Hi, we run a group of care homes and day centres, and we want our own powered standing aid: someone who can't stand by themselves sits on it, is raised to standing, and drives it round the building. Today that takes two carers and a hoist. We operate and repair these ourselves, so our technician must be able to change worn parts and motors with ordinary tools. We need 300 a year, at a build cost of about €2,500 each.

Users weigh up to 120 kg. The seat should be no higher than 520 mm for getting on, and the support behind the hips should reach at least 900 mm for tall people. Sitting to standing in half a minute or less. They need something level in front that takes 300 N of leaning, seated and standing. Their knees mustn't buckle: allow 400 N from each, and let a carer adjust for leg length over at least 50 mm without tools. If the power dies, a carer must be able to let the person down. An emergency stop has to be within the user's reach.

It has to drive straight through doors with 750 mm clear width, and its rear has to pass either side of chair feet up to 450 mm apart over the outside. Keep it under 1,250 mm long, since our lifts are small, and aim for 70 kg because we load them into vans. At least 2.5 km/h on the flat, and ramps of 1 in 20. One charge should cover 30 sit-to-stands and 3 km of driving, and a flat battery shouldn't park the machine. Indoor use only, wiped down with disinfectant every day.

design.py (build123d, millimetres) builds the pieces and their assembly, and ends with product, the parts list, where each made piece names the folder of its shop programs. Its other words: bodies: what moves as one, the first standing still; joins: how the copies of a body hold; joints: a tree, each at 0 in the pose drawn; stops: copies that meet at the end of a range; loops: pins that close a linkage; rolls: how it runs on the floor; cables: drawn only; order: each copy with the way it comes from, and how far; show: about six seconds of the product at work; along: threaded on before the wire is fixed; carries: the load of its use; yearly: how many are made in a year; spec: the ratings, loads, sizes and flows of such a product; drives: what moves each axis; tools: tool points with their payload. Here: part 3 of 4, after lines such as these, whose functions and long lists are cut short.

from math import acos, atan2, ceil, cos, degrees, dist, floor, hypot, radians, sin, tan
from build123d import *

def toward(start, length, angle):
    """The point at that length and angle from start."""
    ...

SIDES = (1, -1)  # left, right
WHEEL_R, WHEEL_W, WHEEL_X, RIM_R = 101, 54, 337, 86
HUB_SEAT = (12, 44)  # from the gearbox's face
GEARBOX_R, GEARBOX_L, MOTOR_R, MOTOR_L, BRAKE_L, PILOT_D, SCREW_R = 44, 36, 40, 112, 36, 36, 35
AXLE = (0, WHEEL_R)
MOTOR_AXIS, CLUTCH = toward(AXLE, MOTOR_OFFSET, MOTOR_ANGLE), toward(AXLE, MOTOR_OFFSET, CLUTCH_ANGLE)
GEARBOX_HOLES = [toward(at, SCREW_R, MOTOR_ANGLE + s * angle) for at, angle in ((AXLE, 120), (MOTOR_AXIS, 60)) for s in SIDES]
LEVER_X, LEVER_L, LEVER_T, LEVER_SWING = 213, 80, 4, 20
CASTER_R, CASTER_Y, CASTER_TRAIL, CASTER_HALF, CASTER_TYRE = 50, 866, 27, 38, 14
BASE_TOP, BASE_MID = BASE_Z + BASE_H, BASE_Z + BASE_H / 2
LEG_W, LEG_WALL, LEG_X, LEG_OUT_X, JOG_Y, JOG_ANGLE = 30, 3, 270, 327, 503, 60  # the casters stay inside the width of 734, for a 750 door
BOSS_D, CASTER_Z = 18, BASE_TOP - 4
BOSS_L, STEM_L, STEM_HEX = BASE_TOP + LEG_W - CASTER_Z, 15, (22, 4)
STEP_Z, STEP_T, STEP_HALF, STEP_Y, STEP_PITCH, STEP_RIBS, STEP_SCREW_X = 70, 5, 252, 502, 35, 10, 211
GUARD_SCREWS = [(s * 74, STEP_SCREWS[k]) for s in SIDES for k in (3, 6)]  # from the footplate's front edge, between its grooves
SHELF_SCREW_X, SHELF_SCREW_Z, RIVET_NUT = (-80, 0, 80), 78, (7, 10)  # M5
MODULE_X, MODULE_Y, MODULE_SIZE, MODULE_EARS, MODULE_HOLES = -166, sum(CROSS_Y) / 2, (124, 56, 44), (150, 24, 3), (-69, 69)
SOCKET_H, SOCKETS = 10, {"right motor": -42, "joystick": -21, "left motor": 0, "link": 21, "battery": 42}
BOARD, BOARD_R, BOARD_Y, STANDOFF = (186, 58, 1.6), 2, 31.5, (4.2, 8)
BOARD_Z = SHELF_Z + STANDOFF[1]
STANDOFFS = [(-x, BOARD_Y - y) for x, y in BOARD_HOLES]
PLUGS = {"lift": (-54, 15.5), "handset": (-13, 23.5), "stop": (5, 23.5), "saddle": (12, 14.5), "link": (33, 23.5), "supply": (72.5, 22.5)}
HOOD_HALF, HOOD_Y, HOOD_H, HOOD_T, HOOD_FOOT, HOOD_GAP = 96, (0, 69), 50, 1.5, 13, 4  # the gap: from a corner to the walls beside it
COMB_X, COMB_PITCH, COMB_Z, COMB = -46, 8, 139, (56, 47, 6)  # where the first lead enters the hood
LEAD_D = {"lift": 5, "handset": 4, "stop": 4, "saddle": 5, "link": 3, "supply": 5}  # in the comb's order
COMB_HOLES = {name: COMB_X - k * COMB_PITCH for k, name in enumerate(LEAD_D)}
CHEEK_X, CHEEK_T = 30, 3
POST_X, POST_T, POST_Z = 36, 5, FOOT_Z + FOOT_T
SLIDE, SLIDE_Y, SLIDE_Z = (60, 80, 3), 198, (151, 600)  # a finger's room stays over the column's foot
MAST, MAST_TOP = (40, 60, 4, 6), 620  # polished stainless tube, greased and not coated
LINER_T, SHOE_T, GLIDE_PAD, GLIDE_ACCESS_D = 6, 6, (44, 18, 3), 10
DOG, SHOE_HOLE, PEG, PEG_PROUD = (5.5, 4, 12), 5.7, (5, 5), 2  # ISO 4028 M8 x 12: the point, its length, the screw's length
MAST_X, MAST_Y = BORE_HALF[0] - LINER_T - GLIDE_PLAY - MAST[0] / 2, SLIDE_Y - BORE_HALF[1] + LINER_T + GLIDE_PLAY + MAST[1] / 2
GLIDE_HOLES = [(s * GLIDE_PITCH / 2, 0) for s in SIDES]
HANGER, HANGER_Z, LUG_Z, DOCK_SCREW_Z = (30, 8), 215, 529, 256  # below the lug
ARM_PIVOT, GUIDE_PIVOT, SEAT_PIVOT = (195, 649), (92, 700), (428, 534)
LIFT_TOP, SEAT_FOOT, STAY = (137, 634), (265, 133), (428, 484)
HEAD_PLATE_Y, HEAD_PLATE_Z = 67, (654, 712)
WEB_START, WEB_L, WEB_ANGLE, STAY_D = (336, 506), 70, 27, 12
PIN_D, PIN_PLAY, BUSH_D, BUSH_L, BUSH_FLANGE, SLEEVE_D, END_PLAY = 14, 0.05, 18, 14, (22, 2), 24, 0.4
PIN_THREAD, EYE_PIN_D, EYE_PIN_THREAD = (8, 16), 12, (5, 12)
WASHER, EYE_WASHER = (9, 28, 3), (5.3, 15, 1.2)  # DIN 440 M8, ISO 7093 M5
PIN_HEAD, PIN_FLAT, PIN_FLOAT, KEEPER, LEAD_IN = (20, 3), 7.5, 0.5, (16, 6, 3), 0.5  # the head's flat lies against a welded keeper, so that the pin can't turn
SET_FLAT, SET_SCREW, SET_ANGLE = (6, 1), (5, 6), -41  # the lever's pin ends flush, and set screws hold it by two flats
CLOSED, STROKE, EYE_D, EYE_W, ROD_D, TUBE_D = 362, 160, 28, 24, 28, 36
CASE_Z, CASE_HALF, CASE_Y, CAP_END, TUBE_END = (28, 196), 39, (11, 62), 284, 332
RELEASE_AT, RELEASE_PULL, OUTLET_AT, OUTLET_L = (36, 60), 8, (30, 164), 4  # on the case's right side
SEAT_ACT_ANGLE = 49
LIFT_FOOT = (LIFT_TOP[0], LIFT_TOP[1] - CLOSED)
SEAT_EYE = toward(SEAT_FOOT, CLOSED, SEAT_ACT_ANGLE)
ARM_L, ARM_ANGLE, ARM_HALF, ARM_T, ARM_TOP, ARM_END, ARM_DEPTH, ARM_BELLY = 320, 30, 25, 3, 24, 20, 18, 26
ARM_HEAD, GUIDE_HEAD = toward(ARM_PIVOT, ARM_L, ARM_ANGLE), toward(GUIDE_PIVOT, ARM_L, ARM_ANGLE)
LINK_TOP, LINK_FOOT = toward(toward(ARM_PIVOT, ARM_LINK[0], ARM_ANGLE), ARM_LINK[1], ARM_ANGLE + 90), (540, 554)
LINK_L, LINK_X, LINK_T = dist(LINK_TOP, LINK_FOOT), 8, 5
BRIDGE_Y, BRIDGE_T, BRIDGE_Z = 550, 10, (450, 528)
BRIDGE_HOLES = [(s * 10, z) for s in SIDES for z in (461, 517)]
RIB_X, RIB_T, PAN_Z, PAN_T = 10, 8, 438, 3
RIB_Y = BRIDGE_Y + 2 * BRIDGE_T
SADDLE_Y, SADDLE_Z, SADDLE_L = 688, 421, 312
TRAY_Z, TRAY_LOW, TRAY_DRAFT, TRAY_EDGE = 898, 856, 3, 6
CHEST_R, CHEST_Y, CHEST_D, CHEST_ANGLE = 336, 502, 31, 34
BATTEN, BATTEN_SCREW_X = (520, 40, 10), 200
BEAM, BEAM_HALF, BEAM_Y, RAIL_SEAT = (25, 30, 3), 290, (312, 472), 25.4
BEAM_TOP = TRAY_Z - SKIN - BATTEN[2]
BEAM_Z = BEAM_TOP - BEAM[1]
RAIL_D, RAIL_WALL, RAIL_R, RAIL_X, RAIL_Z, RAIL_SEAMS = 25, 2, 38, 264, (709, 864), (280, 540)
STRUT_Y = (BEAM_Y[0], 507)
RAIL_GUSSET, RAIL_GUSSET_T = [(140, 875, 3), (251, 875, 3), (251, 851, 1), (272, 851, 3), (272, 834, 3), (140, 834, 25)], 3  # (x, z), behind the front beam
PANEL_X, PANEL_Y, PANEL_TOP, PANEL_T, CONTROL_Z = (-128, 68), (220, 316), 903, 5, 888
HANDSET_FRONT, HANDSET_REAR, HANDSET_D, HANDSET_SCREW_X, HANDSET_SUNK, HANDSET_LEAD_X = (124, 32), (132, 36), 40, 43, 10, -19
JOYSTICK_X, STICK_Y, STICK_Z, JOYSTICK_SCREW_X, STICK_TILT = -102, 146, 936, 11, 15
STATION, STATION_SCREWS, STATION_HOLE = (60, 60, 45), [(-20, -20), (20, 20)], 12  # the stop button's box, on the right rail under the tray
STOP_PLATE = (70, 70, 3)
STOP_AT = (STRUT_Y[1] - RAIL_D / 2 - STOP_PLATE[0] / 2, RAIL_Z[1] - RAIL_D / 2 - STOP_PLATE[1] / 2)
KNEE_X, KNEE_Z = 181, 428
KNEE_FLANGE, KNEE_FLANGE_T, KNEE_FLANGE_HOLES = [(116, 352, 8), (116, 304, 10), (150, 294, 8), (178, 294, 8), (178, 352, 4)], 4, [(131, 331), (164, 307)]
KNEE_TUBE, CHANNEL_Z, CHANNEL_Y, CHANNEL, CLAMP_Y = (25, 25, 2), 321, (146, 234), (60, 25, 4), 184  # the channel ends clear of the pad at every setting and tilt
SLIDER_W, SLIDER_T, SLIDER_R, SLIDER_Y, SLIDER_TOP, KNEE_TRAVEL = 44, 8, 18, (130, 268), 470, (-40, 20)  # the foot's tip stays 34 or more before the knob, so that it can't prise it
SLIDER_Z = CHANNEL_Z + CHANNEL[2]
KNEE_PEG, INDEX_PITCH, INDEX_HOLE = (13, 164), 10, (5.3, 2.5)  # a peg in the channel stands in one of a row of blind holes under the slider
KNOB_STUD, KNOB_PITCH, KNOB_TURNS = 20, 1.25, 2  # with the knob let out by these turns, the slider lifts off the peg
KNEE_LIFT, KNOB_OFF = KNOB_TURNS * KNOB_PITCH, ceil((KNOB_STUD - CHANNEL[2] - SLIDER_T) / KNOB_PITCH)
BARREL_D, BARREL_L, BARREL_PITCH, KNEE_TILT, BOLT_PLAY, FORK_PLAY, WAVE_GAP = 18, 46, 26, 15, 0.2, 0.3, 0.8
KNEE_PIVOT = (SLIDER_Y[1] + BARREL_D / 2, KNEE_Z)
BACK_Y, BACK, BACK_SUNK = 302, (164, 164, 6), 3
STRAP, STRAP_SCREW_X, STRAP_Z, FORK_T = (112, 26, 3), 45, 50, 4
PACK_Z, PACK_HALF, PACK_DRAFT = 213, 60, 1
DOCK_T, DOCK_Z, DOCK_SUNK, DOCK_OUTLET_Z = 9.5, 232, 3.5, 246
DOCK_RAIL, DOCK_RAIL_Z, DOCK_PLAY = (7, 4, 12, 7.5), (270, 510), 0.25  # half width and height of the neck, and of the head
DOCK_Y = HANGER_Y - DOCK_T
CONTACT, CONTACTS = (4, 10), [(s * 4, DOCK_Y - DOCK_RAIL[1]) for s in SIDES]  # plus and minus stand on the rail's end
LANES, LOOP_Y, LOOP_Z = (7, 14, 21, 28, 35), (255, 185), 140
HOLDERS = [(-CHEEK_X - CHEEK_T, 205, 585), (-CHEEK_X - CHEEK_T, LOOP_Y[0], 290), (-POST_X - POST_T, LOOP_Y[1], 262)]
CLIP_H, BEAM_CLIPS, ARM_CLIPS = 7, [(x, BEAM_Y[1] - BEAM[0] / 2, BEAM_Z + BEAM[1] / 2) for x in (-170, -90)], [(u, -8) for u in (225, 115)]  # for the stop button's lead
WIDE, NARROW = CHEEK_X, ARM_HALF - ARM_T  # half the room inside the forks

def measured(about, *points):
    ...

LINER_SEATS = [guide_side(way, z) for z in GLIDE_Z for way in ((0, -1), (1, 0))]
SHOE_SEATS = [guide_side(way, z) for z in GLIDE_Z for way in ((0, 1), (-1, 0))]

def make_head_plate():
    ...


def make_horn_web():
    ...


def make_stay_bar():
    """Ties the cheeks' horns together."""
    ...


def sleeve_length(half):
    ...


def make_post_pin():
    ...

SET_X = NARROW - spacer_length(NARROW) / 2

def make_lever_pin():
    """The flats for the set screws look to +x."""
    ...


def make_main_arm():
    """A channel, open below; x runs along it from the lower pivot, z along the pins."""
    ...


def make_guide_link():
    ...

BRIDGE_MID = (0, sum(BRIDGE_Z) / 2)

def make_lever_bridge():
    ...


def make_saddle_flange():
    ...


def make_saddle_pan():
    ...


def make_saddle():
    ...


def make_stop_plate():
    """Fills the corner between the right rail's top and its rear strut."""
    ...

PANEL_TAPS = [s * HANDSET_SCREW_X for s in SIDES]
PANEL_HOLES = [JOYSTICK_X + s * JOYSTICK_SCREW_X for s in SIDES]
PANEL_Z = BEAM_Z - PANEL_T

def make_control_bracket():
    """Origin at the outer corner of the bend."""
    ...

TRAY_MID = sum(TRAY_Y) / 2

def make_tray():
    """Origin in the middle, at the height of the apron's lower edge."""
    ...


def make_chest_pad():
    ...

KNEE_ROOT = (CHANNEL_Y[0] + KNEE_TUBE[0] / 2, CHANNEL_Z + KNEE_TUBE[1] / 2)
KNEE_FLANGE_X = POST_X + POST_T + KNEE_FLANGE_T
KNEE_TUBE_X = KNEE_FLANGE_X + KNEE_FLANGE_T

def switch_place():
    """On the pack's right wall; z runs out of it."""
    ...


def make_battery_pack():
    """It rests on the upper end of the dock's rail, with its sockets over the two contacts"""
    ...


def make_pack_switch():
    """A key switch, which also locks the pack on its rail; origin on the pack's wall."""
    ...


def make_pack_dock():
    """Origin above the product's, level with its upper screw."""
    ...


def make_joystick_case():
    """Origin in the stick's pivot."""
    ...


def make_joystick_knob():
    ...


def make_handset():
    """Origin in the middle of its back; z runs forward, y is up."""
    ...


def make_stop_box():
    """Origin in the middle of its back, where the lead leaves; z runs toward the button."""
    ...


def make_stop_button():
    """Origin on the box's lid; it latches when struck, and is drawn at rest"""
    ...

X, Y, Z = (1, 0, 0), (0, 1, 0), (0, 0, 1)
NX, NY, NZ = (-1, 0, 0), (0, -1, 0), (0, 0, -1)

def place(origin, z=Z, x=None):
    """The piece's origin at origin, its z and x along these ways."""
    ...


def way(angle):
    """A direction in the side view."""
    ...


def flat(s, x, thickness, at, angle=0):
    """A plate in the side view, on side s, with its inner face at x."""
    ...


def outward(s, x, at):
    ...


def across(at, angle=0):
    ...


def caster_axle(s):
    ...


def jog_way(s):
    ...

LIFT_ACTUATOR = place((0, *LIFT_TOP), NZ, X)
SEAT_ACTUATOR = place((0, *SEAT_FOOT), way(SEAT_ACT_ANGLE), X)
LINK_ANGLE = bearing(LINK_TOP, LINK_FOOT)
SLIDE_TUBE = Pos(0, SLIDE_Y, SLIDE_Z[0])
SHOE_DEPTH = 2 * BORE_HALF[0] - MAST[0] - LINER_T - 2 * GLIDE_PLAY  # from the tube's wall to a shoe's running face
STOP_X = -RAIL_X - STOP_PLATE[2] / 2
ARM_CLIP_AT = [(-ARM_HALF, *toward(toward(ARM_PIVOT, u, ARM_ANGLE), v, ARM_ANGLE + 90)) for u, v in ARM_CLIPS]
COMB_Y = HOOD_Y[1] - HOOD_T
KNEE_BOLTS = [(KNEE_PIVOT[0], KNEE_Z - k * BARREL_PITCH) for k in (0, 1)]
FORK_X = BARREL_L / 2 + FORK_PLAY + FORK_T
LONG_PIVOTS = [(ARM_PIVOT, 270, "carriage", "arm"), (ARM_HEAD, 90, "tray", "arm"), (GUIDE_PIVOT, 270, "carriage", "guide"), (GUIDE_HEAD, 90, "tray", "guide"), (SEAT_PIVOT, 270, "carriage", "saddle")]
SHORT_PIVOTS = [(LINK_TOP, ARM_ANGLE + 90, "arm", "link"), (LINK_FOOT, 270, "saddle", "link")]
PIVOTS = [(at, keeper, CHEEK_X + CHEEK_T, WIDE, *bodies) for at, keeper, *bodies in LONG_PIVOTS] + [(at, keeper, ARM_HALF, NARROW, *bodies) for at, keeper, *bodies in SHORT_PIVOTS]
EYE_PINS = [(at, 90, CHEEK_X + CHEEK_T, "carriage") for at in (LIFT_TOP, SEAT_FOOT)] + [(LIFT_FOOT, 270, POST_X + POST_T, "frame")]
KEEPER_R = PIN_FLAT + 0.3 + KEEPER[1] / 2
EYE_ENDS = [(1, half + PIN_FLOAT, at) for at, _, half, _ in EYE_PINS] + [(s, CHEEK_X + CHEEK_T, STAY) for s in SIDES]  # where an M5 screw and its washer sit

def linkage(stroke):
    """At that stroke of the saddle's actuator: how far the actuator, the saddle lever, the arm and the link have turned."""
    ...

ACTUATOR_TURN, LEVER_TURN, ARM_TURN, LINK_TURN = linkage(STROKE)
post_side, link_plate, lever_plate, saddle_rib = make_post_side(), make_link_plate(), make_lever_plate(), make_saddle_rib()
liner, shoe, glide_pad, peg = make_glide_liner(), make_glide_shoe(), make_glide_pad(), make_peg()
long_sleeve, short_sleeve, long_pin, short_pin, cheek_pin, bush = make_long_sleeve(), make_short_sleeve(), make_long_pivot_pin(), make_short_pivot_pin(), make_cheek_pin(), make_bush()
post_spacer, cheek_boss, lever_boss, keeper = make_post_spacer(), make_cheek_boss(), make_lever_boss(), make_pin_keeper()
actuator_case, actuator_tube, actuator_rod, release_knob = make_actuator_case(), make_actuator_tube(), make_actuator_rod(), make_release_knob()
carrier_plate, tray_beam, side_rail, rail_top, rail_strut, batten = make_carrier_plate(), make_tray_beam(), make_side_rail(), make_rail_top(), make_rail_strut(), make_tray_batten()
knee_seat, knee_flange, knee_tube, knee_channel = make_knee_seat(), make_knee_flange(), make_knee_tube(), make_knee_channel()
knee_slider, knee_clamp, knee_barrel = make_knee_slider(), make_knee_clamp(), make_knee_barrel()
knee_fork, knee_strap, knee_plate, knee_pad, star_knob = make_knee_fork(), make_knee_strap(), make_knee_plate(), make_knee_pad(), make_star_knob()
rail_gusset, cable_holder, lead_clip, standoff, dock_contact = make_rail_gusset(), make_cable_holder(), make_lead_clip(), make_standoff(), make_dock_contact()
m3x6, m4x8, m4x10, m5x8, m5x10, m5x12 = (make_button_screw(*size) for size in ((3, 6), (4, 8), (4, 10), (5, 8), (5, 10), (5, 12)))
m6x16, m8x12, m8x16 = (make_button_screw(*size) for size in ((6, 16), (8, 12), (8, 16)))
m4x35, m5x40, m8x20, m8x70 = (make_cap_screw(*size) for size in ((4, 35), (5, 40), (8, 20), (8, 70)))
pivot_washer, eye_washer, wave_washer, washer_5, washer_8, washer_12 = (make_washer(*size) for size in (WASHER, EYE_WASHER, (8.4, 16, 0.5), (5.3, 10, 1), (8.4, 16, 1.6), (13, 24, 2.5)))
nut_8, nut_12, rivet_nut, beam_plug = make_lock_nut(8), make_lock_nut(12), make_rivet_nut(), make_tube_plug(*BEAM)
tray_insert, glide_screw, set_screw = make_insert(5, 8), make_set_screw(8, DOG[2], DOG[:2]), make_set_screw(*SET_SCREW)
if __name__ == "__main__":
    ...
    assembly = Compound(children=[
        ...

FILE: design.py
        *[SLIDE_TUBE * seat * Pos(*at, -PEG_PROUD) * peg for seat in LINER_SEATS for at in GLIDE_HOLES],  # Peg
        *[SLIDE_TUBE * seat * Pos(0, 0, -LINER_T) * liner for seat in LINER_SEATS],  # Glide liner
        *[SLIDE_TUBE * seat * Pos(0, 0, -SHOE_DEPTH) * shoe for seat in SHOE_SEATS],  # Glide shoe
        *[SLIDE_TUBE * seat * Pos(*at, SHOE_T - SHOE_DEPTH + DOG[2] - DOG[1]) * glide_screw for seat in SHOE_SEATS for at in GLIDE_HOLES],  # Glide screw
        *[SLIDE_TUBE * seat * Pos(0, 0, SLIDE[2]) * glide_pad for seat in SHOE_SEATS[::2]],  # Glide pad
        place((0, HEAD_PLATE_Y, sum(HEAD_PLATE_Z) / 2), Y) * make_head_plate(),  # Head plate-1
        place((0, *toward(WEB_START, WEB_L / 2, WEB_ANGLE)), way(WEB_ANGLE + 90)) * make_horn_web(),  # Horn web-1
        *[across(pivot[0]) * long_sleeve for pivot in LONG_PIVOTS],  # Long sleeve
        *[across(pivot[0]) * short_sleeve for pivot in SHORT_PIVOTS],  # Short sleeve
        *[outward(s, sleeve_length(room) / 2, at) * bush for at, _, _, room, *_ in PIVOTS for s in SIDES],  # Bush
        *[across(*pivot[:2]) * long_pin for pivot in LONG_PIVOTS],  # Long pivot pin
        *[across(*pivot[:2]) * short_pin for pivot in SHORT_PIVOTS],  # Short pivot pin
        *[outward(1, half + PIN_FLOAT, at) * pivot_washer for at, _, half, *_ in PIVOTS],  # Pivot washer
        *[outward(1, half + PIN_FLOAT + WASHER[2], at) * m8x16 for at, _, half, *_ in PIVOTS],  # Pivot screw
        *[across(*eye[:2]) * cheek_pin for eye in EYE_PINS[:2]],  # Cheek pin
        across(*EYE_PINS[2][:2]) * make_post_pin(),  # Post pin-1
        *[flat(-1, half, KEEPER[2], toward(at, KEEPER_R, angle), angle + 90) * keeper for at, angle, half, *_ in PIVOTS + EYE_PINS],  # Pin keeper
        across(STAY) * make_stay_bar(),  # Stay bar-1
        *[outward(s, x, at) * eye_washer for s, x, at in EYE_ENDS],  # Pin washer
        *[outward(s, x + EYE_WASHER[2], at) * m5x10 for s, x, at in EYE_ENDS],  # Pin screw
        *[outward(s, EYE_W / 2 + END_PLAY, at) * cheek_boss for at in (LIFT_TOP, SEAT_FOOT) for s in SIDES],  # Cheek boss
        *[outward(s, EYE_W / 2 + END_PLAY, LIFT_FOOT) * post_spacer for s in SIDES],  # Post spacer
        *[place((s * (EYE_W / 2 + END_PLAY), *SEAT_EYE), (s, 0, 0), way(SET_ANGLE)) * lever_boss for s in SIDES],  # Lever boss
        across(SEAT_EYE, SET_ANGLE) * make_lever_pin(),  # Lever pin-1
        *[place((s * SET_X, *toward(SEAT_EYE, EYE_PIN_D / 2 - SET_FLAT[1] + SET_SCREW[1], SET_ANGLE)), way(SET_ANGLE)) * set_screw for s in SIDES],  # Set screw
        *[at * actuator_case for at in (LIFT_ACTUATOR, SEAT_ACTUATOR)],  # Actuator case
        *[at * actuator_tube for at in (LIFT_ACTUATOR, SEAT_ACTUATOR)],  # Actuator tube
        *[at * Pos(0, 0, CLOSED) * actuator_rod for at in (LIFT_ACTUATOR, SEAT_ACTUATOR)],  # Actuator rod
        *[at * place((-CASE_HALF, *RELEASE_AT), NX) * release_knob for at in (LIFT_ACTUATOR, SEAT_ACTUATOR)],  # Release knob
        place((0, *ARM_PIVOT), X, way(ARM_ANGLE)) * make_main_arm(),  # Main arm-1
        place((0, *GUIDE_PIVOT), way(ARM_ANGLE), X) * make_guide_link(),  # Guide link-1
        *[flat(s, LINK_X, LINK_T, LINK_TOP, LINK_ANGLE) * link_plate for s in SIDES],  # Link plate
        *[flat(s, NARROW, ARM_T, SEAT_PIVOT) * lever_plate for s in SIDES],  # Lever plate
        place((0, BRIDGE_Y + BRIDGE_T, BRIDGE_MID[1]), NY) * make_lever_bridge(),  # Lever bridge-1
        place((0, RIB_Y, BRIDGE_MID[1]), NY) * make_saddle_flange(),  # Saddle flange-1
        *[place((x, BRIDGE_Y, z), NY) * m8x20 for x, z in BRIDGE_HOLES],  # Saddle screw
        *[flat(s, RIB_X, RIB_T, (RIB_Y, PAN_Z)) * saddle_rib for s in SIDES],  # Saddle rib
        Pos(0, SADDLE_Y, PAN_Z) * make_saddle_pan(),  # Saddle pan-1
        Pos(0, SADDLE_Y, SADDLE_Z) * make_saddle(),  # Saddle-1
        *[flat(s, CHEEK_X, CHEEK_T, ARM_HEAD) * carrier_plate for s in SIDES],  # Carrier plate
        *[place((0, y, BEAM_Z + BEAM[1] / 2), X, Y) * tray_beam for y in BEAM_Y],  # Tray beam
        *[place((s * BEAM_HALF, y, BEAM_Z + BEAM[1] / 2), (s, 0, 0)) * beam_plug for y in BEAM_Y for s in SIDES],  # Beam plug
        *[place((s * RAIL_X, RAIL_SEAMS[1], RAIL_Z[1]), X, Y) * side_rail for s in SIDES],  # Side rail
        *[place((s * RAIL_X, RAIL_SEAMS[0], RAIL_Z[1]), Y) * rail_top for s in SIDES],  # Rail top
        *[place((s * RAIL_X, y, RAIL_Z[0]), Z, Y) * rail_strut for s in SIDES for y in STRUT_Y],  # Rail strut
        *[place((0, BEAM_Y[0] + BEAM[0] / 2 + (s > 0) * RAIL_GUSSET_T, BEAM_Z), (0, -s, 0), (s, 0, 0)) * rail_gusset for s in SIDES],  # Rail gusset
        Pos(0, PANEL_Y[0], PANEL_Z) * make_control_bracket(),  # Control bracket-1
        Pos(0, TRAY_MID, TRAY_LOW) * make_tray(),  # Tray-1
        *[Pos(0, y, BEAM_TOP) * batten for y in BEAM_Y],  # Tray batten
        *[place((s * BATTEN_SCREW_X, y, BEAM_TOP), NZ) * tray_insert for y in BEAM_Y for s in SIDES],  # Tray insert
        *[place((s * BATTEN_SCREW_X, y, BEAM_Z), NZ) * washer_5 for y in BEAM_Y for s in SIDES],  # Tray washer
        *[place((s * BATTEN_SCREW_X, y, BEAM_Z - 1), NZ) * m5x40 for y in BEAM_Y for s in SIDES],  # Tray screw
        Pos(0, CHEST_Y, TRAY_Z) * make_chest_pad(),  # Chest pad-1
        Pos(JOYSTICK_X, STICK_Y, STICK_Z) * make_joystick_case(),  # Joystick case-1
        Pos(JOYSTICK_X, STICK_Y, STICK_Z) * make_joystick_knob(),  # Joystick knob-1
        *[place((x, PANEL_Y[0] + PANEL_T, CONTROL_Z), Y) * m5x12 for x in PANEL_HOLES],  # Joystick screw
        place((0, PANEL_Y[0], CONTROL_Z), NY) * make_handset(),  # Handset-1
        *[place((x, PANEL_Y[0] - HANDSET_D + HANDSET_SUNK, CONTROL_Z), NY) * m4x35 for x in PANEL_TAPS],  # Handset screw
        place((STOP_X, *STOP_AT), X, Y) * make_stop_plate(),  # Stop plate-1
        place((STOP_X, *STOP_AT), NX, Z) * make_stop_box(),  # Stop box-1
        place((STOP_X - STATION[2], *STOP_AT), NX, Z) * make_stop_button(),  # Stop button-1
        *[place((STOP_X + STOP_PLATE[2], STOP_AT[0] + y, STOP_AT[1] + z), X) * m4x10 for y, z in STATION_SCREWS],  # Stop screw
        *[flat(s, POST_X + POST_T, KNEE_FLANGE_T, KNEE_ROOT) * knee_seat for s in SIDES],  # Knee seat
        *[flat(s, KNEE_FLANGE_X, KNEE_FLANGE_T, KNEE_ROOT) * knee_flange for s in SIDES],  # Knee flange
        *[outward(s, KNEE_TUBE_X, at) * m8x12 for s in SIDES for at in KNEE_FLANGE_HOLES],  # Knee arm screw
        *[outward(s, KNEE_TUBE_X, KNEE_ROOT) * knee_tube for s in SIDES],  # Knee tube
        *[Pos(s * KNEE_X, CLAMP_Y, CHANNEL_Z) * knee_channel for s in SIDES],  # Knee channel
        *[Pos(s * KNEE_X + KNEE_PEG[0], KNEE_PEG[1], SLIDER_Z + PEG_PROUD - PEG[1]) * peg for s in SIDES],  # Knee peg
        *[Pos(s * KNEE_X, SLIDER_Y[1], SLIDER_Z) * knee_slider for s in SIDES],  # Knee slider
        *[Pos(s * KNEE_X, CLAMP_Y, SLIDER_Z + SLIDER_T) * knee_clamp for s in SIDES],  # Knee clamp
        *[place((s * KNEE_X, CLAMP_Y, CHANNEL_Z), NZ) * star_knob for s in SIDES],  # Star knob
        *[place((s * KNEE_X, *at), X) * knee_barrel for s in SIDES for at in KNEE_BOLTS],  # Knee barrel
        *[Pos(s * KNEE_X, 0, 0) * flat(t, BARREL_L / 2 + FORK_PLAY, FORK_T, KNEE_PIVOT) * knee_fork for s in SIDES for t in SIDES],  # Knee fork
        *[place((s * (KNEE_X - FORK_X), *at), (-s, 0, 0)) * m8x70 for s in SIDES for at in KNEE_BOLTS],  # Knee bolt
        *[outward(s, KNEE_X + FORK_X, at) * wave_washer for s in SIDES for at in KNEE_BOLTS],  # Wave washer
        *[outward(s, KNEE_X + FORK_X + WAVE_GAP, at) * washer_8 for s in SIDES for at in KNEE_BOLTS],  # Knee washer
        *[outward(s, KNEE_X + FORK_X + WAVE_GAP + 1.6, at) * nut_8 for s in SIDES for at in KNEE_BOLTS],  # Knee nut
        *[place((s * KNEE_X, BACK_Y, KNEE_Z + t * STRAP_Z), NY) * knee_strap for s in SIDES for t in SIDES],  # Knee strap
        *[place((s * KNEE_X + u * STRAP_SCREW_X, BACK_Y - STRAP[2], KNEE_Z + t * STRAP_Z), NY) * m5x8 for s in SIDES for t in SIDES for u in SIDES],  # Knee plate screw
        *[place((s * KNEE_X, BACK_Y, KNEE_Z), Y, NX) * knee_plate for s in SIDES],  # Knee plate
        *[place((s * KNEE_X, BACK_Y + BACK[2] - BACK_SUNK, KNEE_Z), Y, NX) * knee_pad for s in SIDES],  # Knee pad
        Pos(0, 0, LUG_Z) * make_pack_dock(),  # Pack dock-1
        *[Pos(*at, DOCK_RAIL_Z[1]) * dock_contact for at in CONTACTS],  # Dock contact
        *[place((0, DOCK_Y + DOCK_SUNK, z), NY) * m5x12 for z in (LUG_Z, DOCK_SCREW_Z)],  # Dock screw
        Pos(0, 0, PACK_Z) * make_battery_pack(),  # Battery pack-1
        switch_place() * make_pack_switch(),  # Pack switch-1
        *[place(at, NX, NY) * cable_holder for at in HOLDERS],  # Cable holder
        *[at * lead_clip for at in [place(at, NY, Z) for at in BEAM_CLIPS] + [place(at, NX, way(ARM_ANGLE + 90)) for at in ARM_CLIP_AT]],  # Lead clip
    ])


# ---------------------------------------------------------------- product

CREAM, BLACK, STEEL, STRONG = "#e3d9c4 paint", "black paint", "mild steel S235", "structural steel S355"
GEARMOTOR = "geared wheelchair motor 24 V 150 W, 32:1, 8.9 N m, with 2 N m brake and freewheel lever, in a left and a right hand"
ACTUATOR = (f"hoist linear actuator 24 V 6 A, 6000 N, {STROKE} stroke, self-locking in push and pull, with limit switches, overload cut-out, "
            "electric spline (it stops closing at 300 N of pull) and braked manual release")
PACK = "slide-on lithium battery pack 24 V 20 Ah with key switch, thermistor, 50 A protection board and 50 A fuse"
DOCK = "rail dock for the slide-on battery, with two contacts and a lead for 24 V 50 A"
STOP = "emergency stop station 60 x 60 with 40 mm mushroom button, two break contacts 24 V 2 A, M4 inserts and cable gland"
CASTER, WHEEL = "twin-wheel castor 100 with brake, M12 x 15 stem, 100 kg", "drive wheel 200 x 55, solid tyre, keyed bore 17"
JOYSTICK_UNIT = "Hall joystick unit 24 V with on/off key, battery gauge, low-battery buzzer and XLR charging socket with inhibit pin"


def made(material, finish, *names):
    return {name: {"folder": name.lower().replace(" ", "_"), "material": material, "finish": finish} for name in names}

def standard(size, *names, finish="zinc steel"):
    return {name: {"bought": size, "finish": finish} for name in names}


def unit(name, material, finish, grams, *threads):
    return {"bought": name, "material": material, "finish": finish, "grams": grams, **({"threads": list(threads)} if threads else {})}


def thread(d, start, end, male=False):
    return {"male": male, "d": d, "pitch": {4: 0.7, 5: 0.8, 6: 1, 8: 1.25, 12: 1.75}[d], "from": start, "to": end}


pieces = {
    **made(STEEL, CREAM, "Ramp cap", "Nose cap", "End cap", "Caster boss", "Motor plate", "Cover bracket", "Cover post", "Post front", "Knee seat", "Glide pad", "Head plate", "Horn web",
           "Long sleeve", "Short sleeve", "Main arm", "Guide link", "Side rail", "Rail top", "Rail strut", "Rail gusset", "Control bracket", "Post spacer", "Cheek boss", "Lever boss", "Pin keeper", "Peg", "Stop plate"),
    **made(STRONG, CREAM, "Cross member", "Column stub", "Column seat", "Leg front", "Leg gusset", "Leg jog", "Leg rear left", "Leg rear right", "Leg top", "Footplate bearer", "Column foot", "Post side",
           "Pack hanger", "Slide tube", "Left cheek", "Right cheek", "Link plate", "Lever plate", "Lever bridge", "Carrier plate", "Tray beam"),
    **made("stainless steel 304", "stainless steel", "Mast"),
    **made(STEEL, BLACK, "Board shelf", "Saddle pan", "Knee channel", "Knee barrel", "Knee fork", "Knee strap"),
    "Knee peg": {"folder": "peg", "material": STEEL, "finish": BLACK},
    **made(STRONG, BLACK, "Saddle flange", "Saddle rib", "Knee flange", "Knee tube", "Knee slider"),
    **made("aluminium 5052-H32", "aluminium", "Board hood"),
    **made("aluminium 5052-H32", "#bdbebb anodised aluminium", "Foot guard"),
    **made("rubber NBR", "black rubber", "Lead comb"),
    **made(STEEL, "chrome", "Knee clamp"),
    **made(STEEL, "zinc steel", "Stay bar"),
    **made("alloy steel 42CrMo4", "blackened steel", "Long pivot pin", "Short pivot pin", "Post pin", "Cheek pin", "Lever pin"),
    **made("aluminium 6061-T6", "#bdbebb anodised aluminium", "Footplate"),
    **made("aluminium 6061-T6", "#7d8591 paint", "Knee plate"),
    **made("acetal (POM)", "black plastic", "Glide liner"),
    **made("phosphor bronze", "bronze", "Glide shoe"),
    **made("ABS", "white plastic", "Front cover", "Tray", "Tray batten"),
    **made("foam", "#1e1c1c plastic", "Saddle", "Chest pad", "Knee pad"),
    **made("FR4", "green", "Lift board"),
    **{f"{hand} gearmotor": unit(GEARMOTOR, "aluminium", "dark grey paint", 3600, *[thread(6, [*at, 0], [*at, -s * 14]) for at in measured(AXLE, *GEARBOX_HOLES)])
       for hand, s in zip(("Left", "Right"), SIDES)},
    "Wheel shaft": unit(GEARMOTOR, "steel", "steel", 140, thread(12, [0, 0, HUB_SEAT[1] - 1], [0, 0, HUB_SEAT[1] + 18], True)),
    "Freewheel lever": unit(GEARMOTOR, "steel", "#b8202a plastic", 35),
    "Shaft key": unit("parallel key DIN 6885 A 5x5x25", "steel", "steel", 5),
    "Wheel hub": unit(WHEEL, "aluminium", "#85868a paint", 650),
    "Tyre": unit(WHEEL, "rubber", "black rubber", 480),
    "Caster stem": unit(CASTER, "steel", "zinc steel", 70, thread(12, [0, 0, 0], [0, 0, STEM_L], True)),
    "Caster body": unit(CASTER, "PA6", "#e6e3dc plastic", 260),
    "Caster wheels": unit(CASTER, "PA6", "#e6e3dc plastic", 180),
    "Caster tyre": unit(CASTER, "TPU", "#2a2a2a plastic", 35),
    "Actuator case": unit(ACTUATOR, "PA6-GF30", "black plastic", 1900),
    "Actuator tube": unit(ACTUATOR, "aluminium", "aluminium", 250),
    "Actuator rod": unit(ACTUATOR, "stainless steel", "stainless steel", 450),
    "Release knob": unit(ACTUATOR, "PA6", "red plastic", 10),
    "Joystick case": unit(JOYSTICK_UNIT, "ABS", "black plastic", 480,
                          *[thread(5, [s * JOYSTICK_SCREW_X, PANEL_Y[0] - STICK_Y, CONTROL_Z - STICK_Z], [s * JOYSTICK_SCREW_X, PANEL_Y[0] - STICK_Y - 12, CONTROL_Z - STICK_Z]) for s in SIDES]),
    "Joystick knob": unit(JOYSTICK_UNIT, "ABS", "black plastic", 25),
    "Handset": unit("handset keypad 24 V, six keys", "ABS", "#b9bdbb plastic", 140),
    "Battery pack": unit(PACK, "ABS V0", "#bdbdba plastic", 3300),
    "Pack switch": unit(PACK, "PA6", "black plastic", 8),
    "Pack dock": unit(DOCK, "PA6-GF30", "#bdbdba plastic", 170),
    "Dock contact": unit(DOCK, "brass", "brass", 2),
    "Power module": unit("power module 24 V, 2 x 30 A, with brake outputs, inhibit input and a switched, short-circuit-proof output 24 V 1 A", "aluminium", "black paint", 480),
    "Stop box": unit(STOP, "PC", "yellow plastic", 110, *[thread(4, [*at, 0], [*at, 10]) for at in STATION_SCREWS]),
    "Stop button": unit(STOP, "PA6", "red plastic", 30),
    "Cable holder": unit("self-adhesive cable holder for five 5 mm cables", "PA6", "black plastic", 4),
    "Lead clip": unit("self-adhesive clip for a 4 mm cable", "PA6", "#e3d9c4 plastic", 1),
    "Star knob": unit("star knob 50 with M8 x 20 stud", "PA6", "black plastic", 45, thread(8, [0, 0, 0], [0, 0, -KNOB_STUD], True)),
    "Bush": unit("flanged bronze bush 14x18x14", "sintered bronze", "bronze", 12),
    "Pivot washer": unit("washer DIN 440 M8", "steel", "blackened steel", 13),
    "Pin washer": unit("washer ISO 7093 M5", "steel", "zinc steel", 1.5),
    "Stub plug": unit("ribbed tube plug 60 x 60", "LDPE", "#e3d9c4 plastic", 18),
    "Beam plug": unit("ribbed tube plug 25 x 30", "LDPE", "#e3d9c4 plastic", 4),
    "Rivet nut": unit("blind rivet nut M5, small countersunk head", "steel", "zinc steel", 2, thread(5, [0, 0, 0], [0, 0, -RIVET_NUT[1]])),
    "Glide screw": unit("set screw ISO 4028 M8x12, dog point", "steel", "blackened steel", 3, thread(8, [0, 0, 0], [0, 0, DOG[1] - DOG[2]], True)),
    # Every screw in a metal thread goes in with medium threadlocker, and so do the casters' stems.
    **standard("ISO7380 M3x6", "Board screw"),
    **standard("ISO7380 M4x8", "Cover screw", "Hood screw"),
    **standard("ISO7380 M4x10", "Footplate screw", "Stop screw"),
    **standard("ISO7380 M5x8", "Knee plate screw", "Guard screw"),
    **standard("ISO7380 M5x10", "Pin screw"),
    **standard("ISO7380 M5x12", "Shelf screw", "Module screw", "Dock screw", "Joystick screw"),
    **standard("ISO7380 M6x16", "Motor screw"),
    **standard("ISO7380 M8x12", "Knee arm screw"),
    **standard("ISO7380 M8x16", "Pivot screw"),
    **standard("ISO4762 M4x35", "Handset screw", finish="blackened steel"),
    **standard("ISO4762 M5x40", "Tray screw", finish="blackened steel"),
    **standard("ISO4762 M8x20", "Foot screw", "Saddle screw"),
    **standard("ISO4762 M8x70", "Knee bolt"),
    **standard("ISO4026 M5x6", "Set screw", finish="blackened steel"),
    **standard("DIN137 M8", "Wave washer"),
    **standard("ISO7089 M5", "Tray washer"),
    **standard("ISO7089 M8", "Knee washer"),
    **standard("ISO7089 M12", "Axle washer"),
    **standard("ISO7040 M8", "Knee nut"),
    **standard("ISO7040 M12", "Axle nut"),
    **standard("INSERT M5x8", "Tray insert", finish="brass"),
    **standard("STANDOFF M3x8", "Standoff"),
}


def copies(name, *numbers):
    return [f"{name}-{n}" for n in numbers]


def first(*names):
    return [f"{name}-1" for name in names]


def pair(name, k=0):
    """The k-th left and right copy."""
    return copies(name, 2 * k + 1, 2 * k + 2)


def four(name, n):
    """The four copies of the left (1) or right (2) side."""
    return copies(name, *range(4 * n - 3, 4 * n + 1))


def numbered(name, count):
    return copies(name, *range(1, count + 1))


PIVOT_PINS = numbered("Long pivot pin", 5) + numbered("Short pivot pin", 2)
SLEEVES = numbered("Long sleeve", 5) + numbered("Short sleeve", 2)
EYE_PIN_COPIES = pair("Cheek pin") + first("Post pin")
CHEEKS = first("Left cheek", "Right cheek")
KEEPER_PLATES = [CHEEKS[1], "Carrier plate-2", CHEEKS[1], "Carrier plate-2", CHEEKS[1], "Main arm-1", "Lever plate-2", CHEEKS[1], CHEEKS[1], "Post side-2"]
HANDS = ((1, 1, "left"), (2, -1, "right"))

bodies = {
    "frame": first("Cross member"),
    "carriage": CHEEKS + pair("Glide pad") + pair("Cable holder") + numbered("Peg", 8) + numbered("Glide screw", 8) + copies("Pin washer", 4, 5) + copies("Pin screw", 4, 5)
    + [c for name in ("Cheek boss", "Glide liner", "Glide shoe") for c in numbered(name, 4)] + first("Slide tube", "Head plate", "Horn web", "Stay bar", "Actuator case", "Actuator tube"),
    "saddle": pair("Lever plate") + pair("Saddle rib") + pair("Lever boss") + pair("Set screw") + numbered("Saddle screw", 4) + first("Lever pin", "Lever bridge", "Saddle flange", "Saddle pan", "Saddle"),
    "actuator": ["Actuator case-2", "Actuator tube-2"],
    "actuator rod": ["Actuator rod-2"],
    "lift release": ["Release knob-1"],
    "saddle release": ["Release knob-2"],
    "arm": first("Main arm") + pair("Lead clip", 1),
    "guide": first("Guide link"),
    "link": pair("Link plate"),
    "tray": [c for name in ("Carrier plate", "Tray beam", "Side rail", "Rail top", "Rail gusset", "Tray batten", "Joystick screw", "Handset screw", "Stop screw", "Lead clip") for c in pair(name)]
    + [c for name in ("Rail strut", "Beam plug", "Tray insert", "Tray washer", "Tray screw") for c in numbered(name, 4)]
    + first("Control bracket", "Tray", "Chest pad", "Joystick case", "Handset", "Stop plate", "Stop box", "Stop button"),
    "stick": first("Joystick knob"),
    "battery": first("Battery pack", "Pack switch"),
}
for k, (*_, fork, inner) in enumerate(PIVOTS):
    bodies[fork] += [PIVOT_PINS[k], f"Pivot washer-{k + 1}", f"Pivot screw-{k + 1}", f"Pin keeper-{k + 1}"]
    bodies[inner] += [SLEEVES[k], *pair("Bush", k)]
for k, (*_, fork) in enumerate(EYE_PINS):
    bodies[fork] += [EYE_PIN_COPIES[k], f"Pin washer-{k + 1}", f"Pin screw-{k + 1}", f"Pin keeper-{len(PIVOTS) + k + 1}"]
for n, s, hand in HANDS:
    bodies[f"{hand} wheel"] = [f"{name}-{n}" for name in ("Wheel shaft", "Shaft key", "Wheel hub", "Tyre", "Axle washer", "Axle nut")]
    bodies[f"{hand} lever"] = [f"Freewheel lever-{n}"]
    bodies[f"{hand} caster"] = [f"Caster body-{n}"]
    bodies[f"{hand} caster wheels"] = [f"Caster wheels-{n}", *pair("Caster tyre", n - 1)]
    bodies[f"{hand} knee clamp"] = [f"Knee clamp-{n}"]
    bodies[f"{hand} knee knob"] = [f"Star knob-{n}"]
    bodies[f"{hand} knee slider"] = [f"Knee slider-{n}"] + [c for name in ("Knee barrel", "Knee bolt", "Wave washer", "Knee washer", "Knee nut") for c in pair(name, n - 1)]
    bodies[f"{hand} knee pad"] = [f"Knee plate-{n}", f"Knee pad-{n}", *pair("Knee fork", n - 1), *pair("Knee strap", n - 1), *four("Knee plate screw", n)]


def joined(how, one, *others):
    return [[one, other, how] for other in others]


# All welds are MIG welds, made in jigs before coating (the mast's with 309L wire); where a tube ends on a rounded corner, the weld fills the flare. Weld metal isn't drawn
joins = [
    *joined("weld", "Cross member-1", "Column stub-1", "Column seat-1", *pair("Leg front"), *pair("Motor plate"), *pair("Cover post")),
    *joined("weld", "Column stub-1", "Column seat-1"),
    *joined("weld", "Column foot-1", "Mast-1", "Post front-1", *pair("Post side")),
    *joined("weld", "Post front-1", "Pack hanger-1", *pair("Post side")),
    *[j for n, side in enumerate(CHEEKS, 1) for j in joined("weld", side, "Slide tube-1", "Head plate-1", "Horn web-1", *copies("Cheek boss", n, n + 2))],
    *[[side, f"Pin keeper-{n}", "weld"] for n, side in enumerate(KEEPER_PLATES, 1)],
    *joined("weld", "Stop plate-1", "Rail top-2", "Rail strut-4"),
    *joined("weld", "Main arm-1", *pair("Long sleeve")),
    *joined("weld", "Guide link-1", *pair("Long sleeve", 1)),
    *[j for link in pair("Link plate") for j in joined("weld", link, *pair("Short sleeve"))],
    *[j for lever in pair("Lever plate") for j in joined("weld", lever, "Long sleeve-5", "Lever bridge-1")],
    *[j for rib in pair("Saddle rib") for j in joined("weld", rib, "Saddle flange-1", "Saddle pan-1")],
    *[j for beam in pair("Tray beam") for j in joined("weld", beam, *pair("Carrier plate"), *pair("Rail top"))],
    *joined("weld", "Tray beam-1", "Control bracket-1"),
    *[j for k, sleeve in enumerate(SLEEVES) for j in joined("press", sleeve, *pair("Bush", k))],
    *joined("weld", "Slide tube-1", *pair("Glide pad"), *numbered("Peg", 8)),
    *joined("glue", "Saddle pan-1", "Saddle-1"),
    *joined("glue", "Right cheek-1", *pair("Cable holder")),
    *joined("glue", "Post side-2", "Cable holder-3"),
    *joined("glue", "Tray beam-2", *pair("Lead clip")),
    *joined("glue", "Main arm-1", *pair("Lead clip", 1)),
    *joined("glue", "Board shelf-1", "Lead comb-1"),
    *joined("glue", "Tray-1", "Chest pad-1", *pair("Tray batten")),
    *joined("press", "Board shelf-1", *numbered("Standoff", len(STANDOFFS))),
    # Ribbed plugs are larger than their holes, and are drawn as they sit
    *joined("press", "Column stub-1", "Stub plug-1"),
    *[j for k, beam in enumerate(pair("Tray beam")) for j in joined("press", beam, *pair("Beam plug", k))],
    # The knurled inserts are melted in
    *[j for k, batten in enumerate(pair("Tray batten")) for j in joined("press", batten, *pair("Tray insert", k))],
    # The rivet nuts are drawn up until they bulge behind the wall
    *joined("press", "Cross member-1", *numbered("Rivet nut", 5)),
]
for n, s, hand in HANDS:
    rear = f"Leg rear {hand}-1"
    joins += [
        *joined("weld", f"Leg front-{n}", f"Leg jog-{n}", f"Footplate bearer-{n}"),
        *[j for gusset in copies("Leg gusset", n, n + 2) for j in joined("weld", gusset, "Cross member-1", f"Leg front-{n}")],
        *joined("weld", rear, f"Leg jog-{n}", f"Leg top-{n}", f"Ramp cap-{n}"),
        *joined("weld", f"Leg top-{n}", f"Nose cap-{n}", f"End cap-{n}", f"Caster boss-{n}"),
        *joined("weld", f"Motor plate-{n}", f"Cover bracket-{n}"),
        *joined("weld", f"Side rail-{n}", f"Rail top-{n}", *pair("Rail strut", n - 1)),
        *joined("weld", f"Rail top-{n}", *pair("Rail strut", n - 1)),
        *joined("weld", f"Rail gusset-{n}", "Tray beam-1", f"Rail strut-{2 * n - 1}"),
        *joined("weld", f"Post side-{n}", f"Post spacer-{n}", f"Knee seat-{n}"),
        *joined("weld", f"Knee tube-{n}", f"Knee flange-{n}", f"Knee channel-{n}"),
        *joined("weld", f"Knee slider-{n}", *pair("Knee barrel", n - 1)),
        *[j for fork in pair("Knee fork", n - 1) for j in joined("weld", fork, *pair("Knee strap", n - 1))],
        *joined("weld", f"Knee channel-{n}", f"Knee peg-{n}"),
        *joined("weld", f"Lever plate-{n}", f"Lever boss-{n}"),
        *joined("glue", f"Knee plate-{n}", f"Knee pad-{n}"),
    ]


def hinge(name, on, moves, at, span=None, axis=X, **more):
    return {"name": name, "type": "hinge", "on": on, "moves": moves, "at": list(at), "axis": list(axis), **({"range": [floor(10 * span[0]) / 10, ceil(10 * span[1]) / 10]} if span else {}), **more}


def slide(name, on, moves, at, axis, span, **more):
    return {"name": name, "type": "slide", "on": on, "moves": moves, "at": list(at), "axis": list(axis), "range": list(span), **more}


joints = [
    slide("lift", "frame", "carriage", (MAST_X, MAST_Y, MAST_TOP), Z, (0, STROKE)),
    hinge("actuator swing", "carriage", "actuator", (0, *SEAT_FOOT), (min(linkage(k)[0] for k in range(STROKE)), ACTUATOR_TURN)),
    slide("stand", "actuator", "actuator rod", (0, *toward(SEAT_FOOT, TUBE_END, SEAT_ACT_ANGLE)), way(SEAT_ACT_ANGLE), (0, STROKE)),
    hinge("saddle lever", "carriage", "saddle", (0, *SEAT_PIVOT), (0, LEVER_TURN)),
    hinge("main arm", "carriage", "arm", (0, *ARM_PIVOT), (0, ARM_TURN)),
    hinge("guide link", "carriage", "guide", (0, *GUIDE_PIVOT), (0, ARM_TURN)),
    hinge("tray pivot", "arm", "tray", (0, *ARM_HEAD), (-ARM_TURN, 0)),
    hinge("coupling link", "arm", "link", (0, *LINK_TOP), (LINK_TURN - ARM_TURN, 0)),
    # A spring inside the unit centres the stick
    {"name": "joystick", "type": "ball", "on": "tray", "moves": "stick", "at": [JOYSTICK_X, STICK_Y, STICK_Z], "axis": list(Z), "range": [-STICK_TILT, STICK_TILT],
     "holds_by": first("Joystick case", "Joystick knob")},
    # A spring inside the actuator draws its release back in
    *[slide(f"{name} release", case, f"{name} release", (at * Pos(-CASE_HALF, *RELEASE_AT)).position, NX, (0, RELEASE_PULL), holds_by=[f"Actuator case-{n}", f"Release knob-{n}"])
      for n, name, case, at in ((1, "lift", "carriage", LIFT_ACTUATOR), (2, "saddle", "actuator", SEAT_ACTUATOR))],
    slide("battery", "frame", "battery", (0, DOCK_Y, DOCK_RAIL_Z[1]), Z, (0, DOCK_RAIL_Z[1] - PACK_Z), comes_out=True),
]
stops = [{"joint": "battery", "at": 0, "between": first("Battery pack", "Pack dock")}]
for n, s, hand in HANDS:
    axle, clamp, let_out = Plane(caster_axle(s)), (s * KNEE_X, CLAMP_Y, SLIDER_Z + SLIDER_T), {f"{hand} knee knob": 360 * KNOB_TURNS}
    joints += [
        hinge(f"{hand} wheel", "frame", f"{hand} wheel", (s * WHEEL_X, *AXLE)),
        # A detent inside the gearbox keeps the lever at either end, and its switch blocks driving
        hinge(f"{hand} freewheel", "frame", f"{hand} lever", (s * LEVER_X, *CLUTCH), (-LEVER_SWING, 0), holds_by=[f"{hand.title()} gearmotor-1", f"Freewheel lever-{n}"]),
        hinge(f"{hand} swivel", "frame", f"{hand} caster", (s * LEG_OUT_X, CASTER_Y, CASTER_Z), axis=Z),
        hinge(f"{hand} caster wheel", f"{hand} caster", f"{hand} caster wheels", axle.origin, axis=axle.z_dir),
        # To set a knee support: let the knob out, lift the slider off its peg, move it, and screw it down again
        slide(f"{hand} knee lift", "frame", f"{hand} knee clamp", clamp, Z, (0, KNEE_LIFT), after=let_out, holds_by="hand"),
        {**hinge(f"{hand} knee knob", f"{hand} knee clamp", f"{hand} knee knob", clamp, (0, 360 * KNOB_OFF), NZ, comes_out=True), "type": "screw", "pitch": KNOB_PITCH},
        slide(f"{hand} knee slide", f"{hand} knee clamp", f"{hand} knee slider", clamp, Y, KNEE_TRAVEL, after={**let_out, f"{hand} knee lift": KNEE_LIFT}, holds_by=[f"Knee peg-{n}", f"Knee slider-{n}"]),
        hinge(f"{hand} knee tilt", f"{hand} knee slider", f"{hand} knee pad", (s * KNEE_X, *KNEE_PIVOT), (-KNEE_TILT, KNEE_TILT), holds_by=[f"Wave washer-{2 * n}", f"Knee fork-{3 * n - 2}"]),
    ]
    stops += [{"joint": f"{hand} knee lift", "at": end, "between": [f"{name}-{n}", f"Knee channel-{n}"]} for end, name in ((0, "Knee slider"), (KNEE_LIFT, "Star knob"))]
    stops += [{"joint": f"{hand} knee slide", "at": end, "between": [f"Knee slider-{n}", f"Star knob-{n}"]} for end in KNEE_TRAVEL]
    stops += [{"joint": f"{hand} knee tilt", "at": t * KNEE_TILT, "between": [f"Knee fork-{2 * n}", f"Knee bolt-{2 * n}"]} for t in SIDES]


def put(what, start=None, travel=60):
    """One step: these copies come from that side."""
    what = [what] if isinstance(what, str) else what
    return {"put": what, **({"from": list(start), "travel": travel} if start else {})}


def each_side(both, travel=60, inward=False):
    """A left and a right copy, each from its own side."""
    return [put(copy, (-s if inward else s, 0, 0), travel) for copy, s in zip(both, SIDES)]


def built(name, *steps):
    return {"group": name, "steps": list(steps)}


def bushes(k):
    return each_side(pair("Bush", k), 20)


def pinned(k):
    return [put(PIVOT_PINS[k], NX, 90), put(f"Pivot washer-{k + 1}", X, 10), put(f"Pivot screw-{k + 1}", X, 25)]


def eye_pinned(k):
    return [put(EYE_PIN_COPIES[k], NX, 100), put(f"Pin washer-{k + 1}", X, 10), put(f"Pin screw-{k + 1}", X, 20)]


def keepers(side):
    return put([f"Pin keeper-{n}" for n, name in enumerate(KEEPER_PLATES, 1) if name == side], NX, 10)


def guide(k):
    """The k-th liner, and the shoe that faces it; they go in through the nearer end of the tube."""
    end, out = [0, 0, 40 * (-1, 5)[k // 2]], [round(v) for v in Plane(LINER_SEATS[k]).z_dir]
    return [{"put": [f"Glide liner-{k + 1}"], "path": [[-2 * PEG_PROUD * v for v in out], end]}, {"put": [f"Glide shoe-{k + 1}"], "path": [end]},
            put(pair("Glide screw", k), [-v for v in out], 15)]


def actuator(n):
    return [f"Actuator {part}-{n}" for part in ("case", "tube", "rod")] + [f"Release knob-{n}"]


# Each weldment is reamed, tapped and coated before its bushes, plugs and liners go in; the steps show it growing in place
order = [
    # base
    put("Cross member-1"), put(["Column stub-1", *pair("Leg front")], Y), *[put(f"Leg jog-{n}", jog_way(s)) for n, s, _ in HANDS], put(first("Leg rear left", "Leg rear right"), Y),
    put(pair("Ramp cap"), way(-45)), put(pair("Leg top"), Z), put(pair("Nose cap"), way(135)), put(pair("End cap"), Y), put(pair("Caster boss"), NZ),
    put("Column seat-1", Z), put(pair("Cover post"), Z), *each_side(pair("Motor plate")), *each_side(pair("Cover bracket"), inward=True), put(pair("Footplate bearer"), Z),
    put(pair("Leg gusset"), Z), put(pair("Leg gusset", 1), NZ), put("Stub plug-1", Y, 15), put(copies("Rivet nut", 1, 2, 3), NY, 15), put(copies("Rivet nut", 4, 5), Z, 15),
    *[put([f"Caster stem-{n}", f"Caster body-{n}", f"Caster wheels-{n}", *pair("Caster tyre", n - 1)], NZ, 40) for n in (1, 2)],
    put("Footplate-1", Y, 380), put(numbered("Footplate screw", 2 * STEP_RIBS), Z, 20),
    # drives
    *[step for n, s, hand in HANDS for step in (
        put([f"{hand.title()} gearmotor-1", f"Wheel shaft-{n}", f"Freewheel lever-{n}"], (-s, 0, 0), 80), put(four("Motor screw", n), (s, 0, 0), 25), put(f"Shaft key-{n}", way(-5), 10),
        put([f"Wheel hub-{n}", f"Tyre-{n}"], (s, 0, 0), 70), put(f"Axle washer-{n}", (s, 0, 0), 30), put(f"Axle nut-{n}", (s, 0, 0), 30))],
    built("shelf", put("Board shelf-1"), put(numbered("Standoff", len(STANDOFFS)), NZ, 15), put("Lead comb-1", Z), put("Lift board-1", Z), put(numbered("Board screw", len(STANDOFFS)), Z, 15)),
    put("@shelf", NY, 100), put(numbered("Shelf screw", 3), NY, 15), put("Board hood-1", Z), put(pair("Hood screw"), Z, 15),
    put("Power module-1", Z, 110), put(pair("Module screw"), Z, 15),
    # fixed post
    *[built(f"{hand} post side", put(f"Post side-{n}"), put(f"Post spacer-{n}", (-s, 0, 0)), put(f"Knee seat-{n}", (s, 0, 0))) for n, s, hand in HANDS],
    built("post", put("Column foot-1"), put("Mast-1", Z), put("Post front-1", Z), *each_side([f"@{hand} post side" for *_, hand in HANDS]), put("Pack hanger-1", NY), keepers("Post side-2")),
    put("@post", Z), put(numbered("Foot screw", 6), Z, 25),
    # carriage and actuators
    *[built(f"{hand} cheek", put(CHEEKS[n - 1]), put(copies("Cheek boss", n, n + 2), (-s, 0, 0))) for n, s, hand in HANDS],
    built("carriage", put("Slide tube-1"), put(copies("Peg", 1, 2, 5, 6), NY, 10), put(copies("Peg", 3, 4, 7, 8), X, 10), put(pair("Glide pad"), Y),
          put("@right cheek", NX), put(first("Head plate", "Horn web"), X), put("@left cheek", X), keepers(CHEEKS[1]),
          put("Stay bar-1", Y, 160), *each_side(copies("Pin washer", 4, 5), 10), *each_side(copies("Pin screw", 4, 5), 20),
          *[step for k in range(4) for step in guide(k)], put(actuator(1), NY, 100), *eye_pinned(0)),
    # The shoes stand back while the carriage goes on, and are set afterwards.
    put("@carriage", Z, 520), *eye_pinned(2),
    built("saddle", put("Saddle flange-1"), put(pair("Saddle rib"), Y), put("Saddle pan-1", Z), put("Saddle-1", Z)),
    *[built(f"{hand} lever plate", put(f"Lever plate-{n}"), put(f"Lever boss-{n}", (-s, 0, 0))) for n, s, hand in HANDS],
    built("lever", put("@right lever plate"), put(["Long sleeve-5", "Lever bridge-1"], X), put("@left lever plate", X), keepers("Lever plate-2"), *bushes(4),
          put("@saddle", Y), put(numbered("Saddle screw", 4), NY, 25), put(actuator(2), way(SEAT_ACT_ANGLE + 180), 80), put("Lever pin-1", NX), put(pair("Set screw"), way(SET_ANGLE), 10)),
    put("@lever", Y, 200), *pinned(4), *eye_pinned(1),
    put("Foot guard-1", Y, 260), put(numbered("Guard screw", len(GUARD_SCREWS)), Z, 25),
    # tray linkage
    built("arm", put("Main arm-1"), put(pair("Long sleeve"), X, 70), keepers("Main arm-1"), *bushes(0), *bushes(1)),
    built("guide", put("Guide link-1"), put("Long sleeve-3", way(ARM_ANGLE + 180), 30), put("Long sleeve-4", way(ARM_ANGLE), 30), *bushes(2), *bushes(3)),
    built("link", put("Link plate-2"), put(pair("Short sleeve"), X), put("Link plate-1", X), *bushes(5), *bushes(6)),
    put("@link", Z), *pinned(6), put("@arm", way(ARM_ANGLE + 60), 120), *pinned(0), *pinned(5), put("@guide", Z, 80), *pinned(2),
    *[built(f"{hand} rail", put(f"Side rail-{n}"), put(pair("Rail strut", n - 1), Z, 180), put(f"Rail top-{n}", Z)) for n, _, hand in HANDS],
    built("carrier", put("Tray beam-1"), put(pair("Carrier plate"), Y), put("Tray beam-2", Z), put("Control bracket-1", NZ), put("@left rail", NZ), put("@right rail", NZ),
          *[{"put": [f"Rail gusset-{n}"], "path": [[-30 * s, 0, 0], [0, 0, -200]]} for n, s, _ in HANDS], put("Stop plate-1", X), keepers("Carrier plate-2")),
    put("@carrier", Z, 120), *pinned(1), *pinned(3), *each_side(pair("Beam plug"), 15), *each_side(pair("Beam plug", 1), 15),
    put(first("Joystick case", "Joystick knob"), NY), put(pair("Joystick screw"), Y, 20), put("Handset-1", NY), put(pair("Handset screw"), NY, 45),
    put(first("Stop box", "Stop button"), NX), {"put": pair("Stop screw"), "path": [[30, 0, 0], [0, 150, 0]]}, put(pair("Lead clip"), NY, 15), put(pair("Lead clip", 1), NX, 15),
    built("table", put("Tray-1"), put(pair("Tray batten"), NZ), put(numbered("Tray insert", 4), NZ, 15), put("Chest pad-1", Z)),
    put("@table", Z), put(numbered("Tray washer", 4), NZ, 50), put(numbered("Tray screw", 4), NZ, 60),
    # knee supports
    *[step for n, s, hand in HANDS for step in (
        built(f"{hand} knee arm", put(f"Knee flange-{n}"), put(f"Knee tube-{n}", (s, 0, 0)), put(f"Knee channel-{n}", (s, 0, 0)), put(f"Knee peg-{n}", Z)),
        built(f"{hand} slider", put(f"Knee slider-{n}"), put(pair("Knee barrel", n - 1), Y)),
        built(f"{hand} pad", put(f"Knee plate-{n}"), put(f"Knee pad-{n}", Y)),
        built(f"{hand} fork", put(f"Knee strap-{2 * n}"), put(pair("Knee fork", n - 1), NY), put(f"Knee strap-{2 * n - 1}", Y), put(f"@{hand} pad", Y),
              put(four("Knee plate screw", n), NY, 15)),
        built(f"{hand} support", put(f"@{hand} slider"), put(f"@{hand} fork", Y), put(pair("Knee bolt", n - 1), (-s, 0, 0), 80),
              *[put(pair(name, n - 1), (s, 0, 0), 20) for name in ("Wave washer", "Knee washer", "Knee nut")]),
        put(f"@{hand} knee arm", (s, 0, 0)), put(pair("Knee arm screw", n - 1), (s, 0, 0), 20), put(f"@{hand} support", Z, 40), put(f"Knee clamp-{n}", Z, 30), put(f"Star knob-{n}", NZ, 30))],
    # Cover, dock and pack go on last, and come off first for service.
    put(numbered("Cable holder", 3), NX, 20), {"put": ["Front cover-1"], "path": [[0, 0, 110], [0, -250, 0]]}, put(numbered("Cover screw", 4), Z, 20),
    put(["Pack dock-1", *pair("Dock contact")], NY), put(pair("Dock screw"), NY, 15), put(first("Battery pack", "Pack switch"), Z, 340),
]


def cable(d, finish, *runs):
    """Each run is a body and its points; a point without a direction is passed on the way from the one before to the next."""
    stations = [(body, *(p if isinstance(p[0], tuple) else (p, None))) for body, *points in runs for p in points]
    through = []
    for k, (body, at, ahead) in enumerate(stations):
        here = Vector(at)
        ahead = Vector(ahead) if ahead else (here - Vector(stations[k - 1][1])).normalized() + (Vector(stations[k + 1][1]) - here).normalized()
        through.append([body, [round(v, 2) for v in here], [round(v, 3) for v in ahead.normalized()]])
    return {"d": d, "finish": finish, "through": through}


def held(k, lane, ahead):
    x, y, z = HOLDERS[k]
    return ((x - LANES[lane], y, z), ahead)


def level(at, heading):
    """At the comb's height, with that heading seen from above."""
    return ((*at, COMB_Z), (*toward((0, 0), 1, heading), 0))


def lift_loop(lane, heading=-90):
    """From the cheek's lower holder round a hanging loop, which rolls as the column lifts, up through the post's holder, down again, and under the cover's rear wall."""
    down, up, r = held(1, lane, NZ), held(2, lane, Z), (LOOP_Y[0] - LOOP_Y[1]) / 2
    x, y, z = up[0]
    return [("carriage", down), ("frame", ((down[0][0], LOOP_Y[0], LOOP_Z + r), NZ), ((x, y + r, LOOP_Z), NY), ((x, y, LOOP_Z + r), Z), up, ((x, y, z + 7), Z),
                                 ((x, y - BEND, z + 7 + BEND), NY), ((x, y - 2 * BEND, z + 7), NZ), ((x, y - 2 * BEND, COMB_Z + BEND), NZ), level(toward((x, y - 2 * BEND), BEND, heading), heading))]


def through_comb(name):
    return [level((COMB_HOLES[name], y), -90) for y in (HOOD_Y[1], COMB_Y - COMB[2])]


def on_board(name, heading):
    """Over the relays to a plug, and down into it."""
    at, drop = (-PLUGS[name][0], BOARD_Y - PLUGS[name][1]), 3 * LEAD_D[name]
    return [level(toward(at, -drop, heading), heading), ((*at, COMB_Z - drop), NZ), ((*at, BOARD_Z + BOARD[2] + 7), NZ)]


def on_module(name, ahead=Z, aside=0):
    return ((MODULE_X + SOCKETS[name], MODULE_Y + aside, BASE_TOP + MODULE_SIZE[2] + SOCKET_H), ahead)


def on_motor(x, angle):
    return ((x, *toward(MOTOR_AXIS, MOTOR_R, angle)), way(angle + 180))


def on_actuator(at):
    return (tuple((at * Pos(-CASE_HALF - OUTLET_L, *OUTLET_AT)).position), NX)


LEAD, PALE, BEND = "black rubber", "#d9d8d0 plastic", 18

# Supply rail: the lithium pack, 24 V, 50 A (its own fuse and protection board), through the dock's two contacts and the battery lead (2 x 6 mm2) to the power module.
#   Driving takes 41 A at most and lifting 12 A, never both at once. It is charged only at the joystick's XLR socket (29 V, 4 A), whose third pin blocks driving.
#   The joystick shows the charge and sounds when it is low; the module then stops driving, and leaves the rest for lowering.
#   Left and right gearmotor (20 A peak) and their brakes (24 V, 0.5 A): the module's two bridges and brake outputs, by the motor leads (2 x 2.5 + 2 x 0.5 mm2).
#   Joystick with its Hall sensors, on/off key, gauge and charging socket: the module's bus, by the joystick lead.
# Lift rail: 24 V, 15 A, from the module's battery plug by the supply lead (2 x 1.5 mm2) to J1, fuse F1 and main relay K5 of the lift board. K5 is shut only while a key is held.
#   Lift actuator (6 A peak): relays K1 and K2, J2, by the lift lead. Saddle actuator (6 A peak): relays K3 and K4, J3, by the saddle lead. All five relays are rated 30 A.
#   Each actuator's limit switches, overload cut-out and spline switch lie inside it, in series with its motor. Without current, its red knob lets the user down, the lift's only while the guide is well greased.
# Coil rail: the module's switched output, 24 V, 1 A, live only while the joystick is switched on; by the link lead to J6, through the stop button's first contact (J5) to the handset (J4).
#   Handset: each key pulls its own relay, K5 and K6 (85 mA in all), by the handset lead.
# Stop button, at the user's right hand, by the stop lead: its first contact drops all relays; its second opens the module's inhibit loop, which cuts both wheel motors and drops their brakes.
#   K6 opens the same loop while a key is held. So letting go, the stop button and the joystick's on/off key each stop the actuators, even with one relay's contact welded.
# No two plugs of the board are of one family. Between two holders a lead hangs free; the points there ride on the nearest body
cables = [
    # joystick lead
    cable(5, LEAD, ("tray", ((JOYSTICK_X, 200, 870), (0.3, 0.4, -1)), (-80, 221, 813)), ("guide", (-62, 218, 780), (-50, 214, 750)),
          ("carriage", (-44, 250, 686), (-40, 310, 645), (-28, 345, 630), (-8, 335, 616), (-13, 304, 614), (-36, 274, 622),
           ((-40, 228, 626), NY), held(0, 0, NZ), (-42, 250, 480), (-66, 262, 390)), *lift_loop(4, -125),
          ("frame", ((-98, 120, 160), Z), ((-122, 124, 186), NX), on_module("joystick", NZ))),
    # handset lead
    cable(LEAD_D["handset"], PALE, ("tray", ((HANDSET_LEAD_X, PANEL_Y[0] - HANDSET_D / 2, 847), NZ), (-22, 192, 822)), ("guide", (-40, 190, 785), (-58, 200, 744)),
          ("carriage", ((-64, 205, 640), NZ), ((-64, 240, 605), Y), ((-62, 275, 640), Z), ((-56, 240, 675), NY), ((-49, 205, 640), NZ), held(0, 1, NZ), ((-47, 240, 400), (0, 0.3, -1))), *lift_loop(1),
          ("frame", *through_comb("handset"), level((-34, 39), 0), *on_board("handset", -70))),
    # stop lead, with a bow of slack at each end of the arm
    cable(LEAD_D["stop"], LEAD, ("tray", ((STOP_X + STOP_PLATE[2] + 4, *STOP_AT), X), *[((x + end, y - CLIP_H, z), X) for x, y, z in BEAM_CLIPS for end in (-4, 4)], ((-46, 452, 838), NZ), (-52, 460, 776)),
          ("arm", *[((x - CLIP_H, y, z), way(ARM_ANGLE + 180)) for x, y, z in ARM_CLIP_AT], (-40, 240, 692)), ("carriage", (-60, 182, 666), held(0, 2, NZ), ((-54, 240, 400), (0, 0.3, -1))), *lift_loop(2),
          ("frame", *through_comb("stop"), level((-42, 32), 0), level((-17, 32), 0), *on_board("stop", -90))),
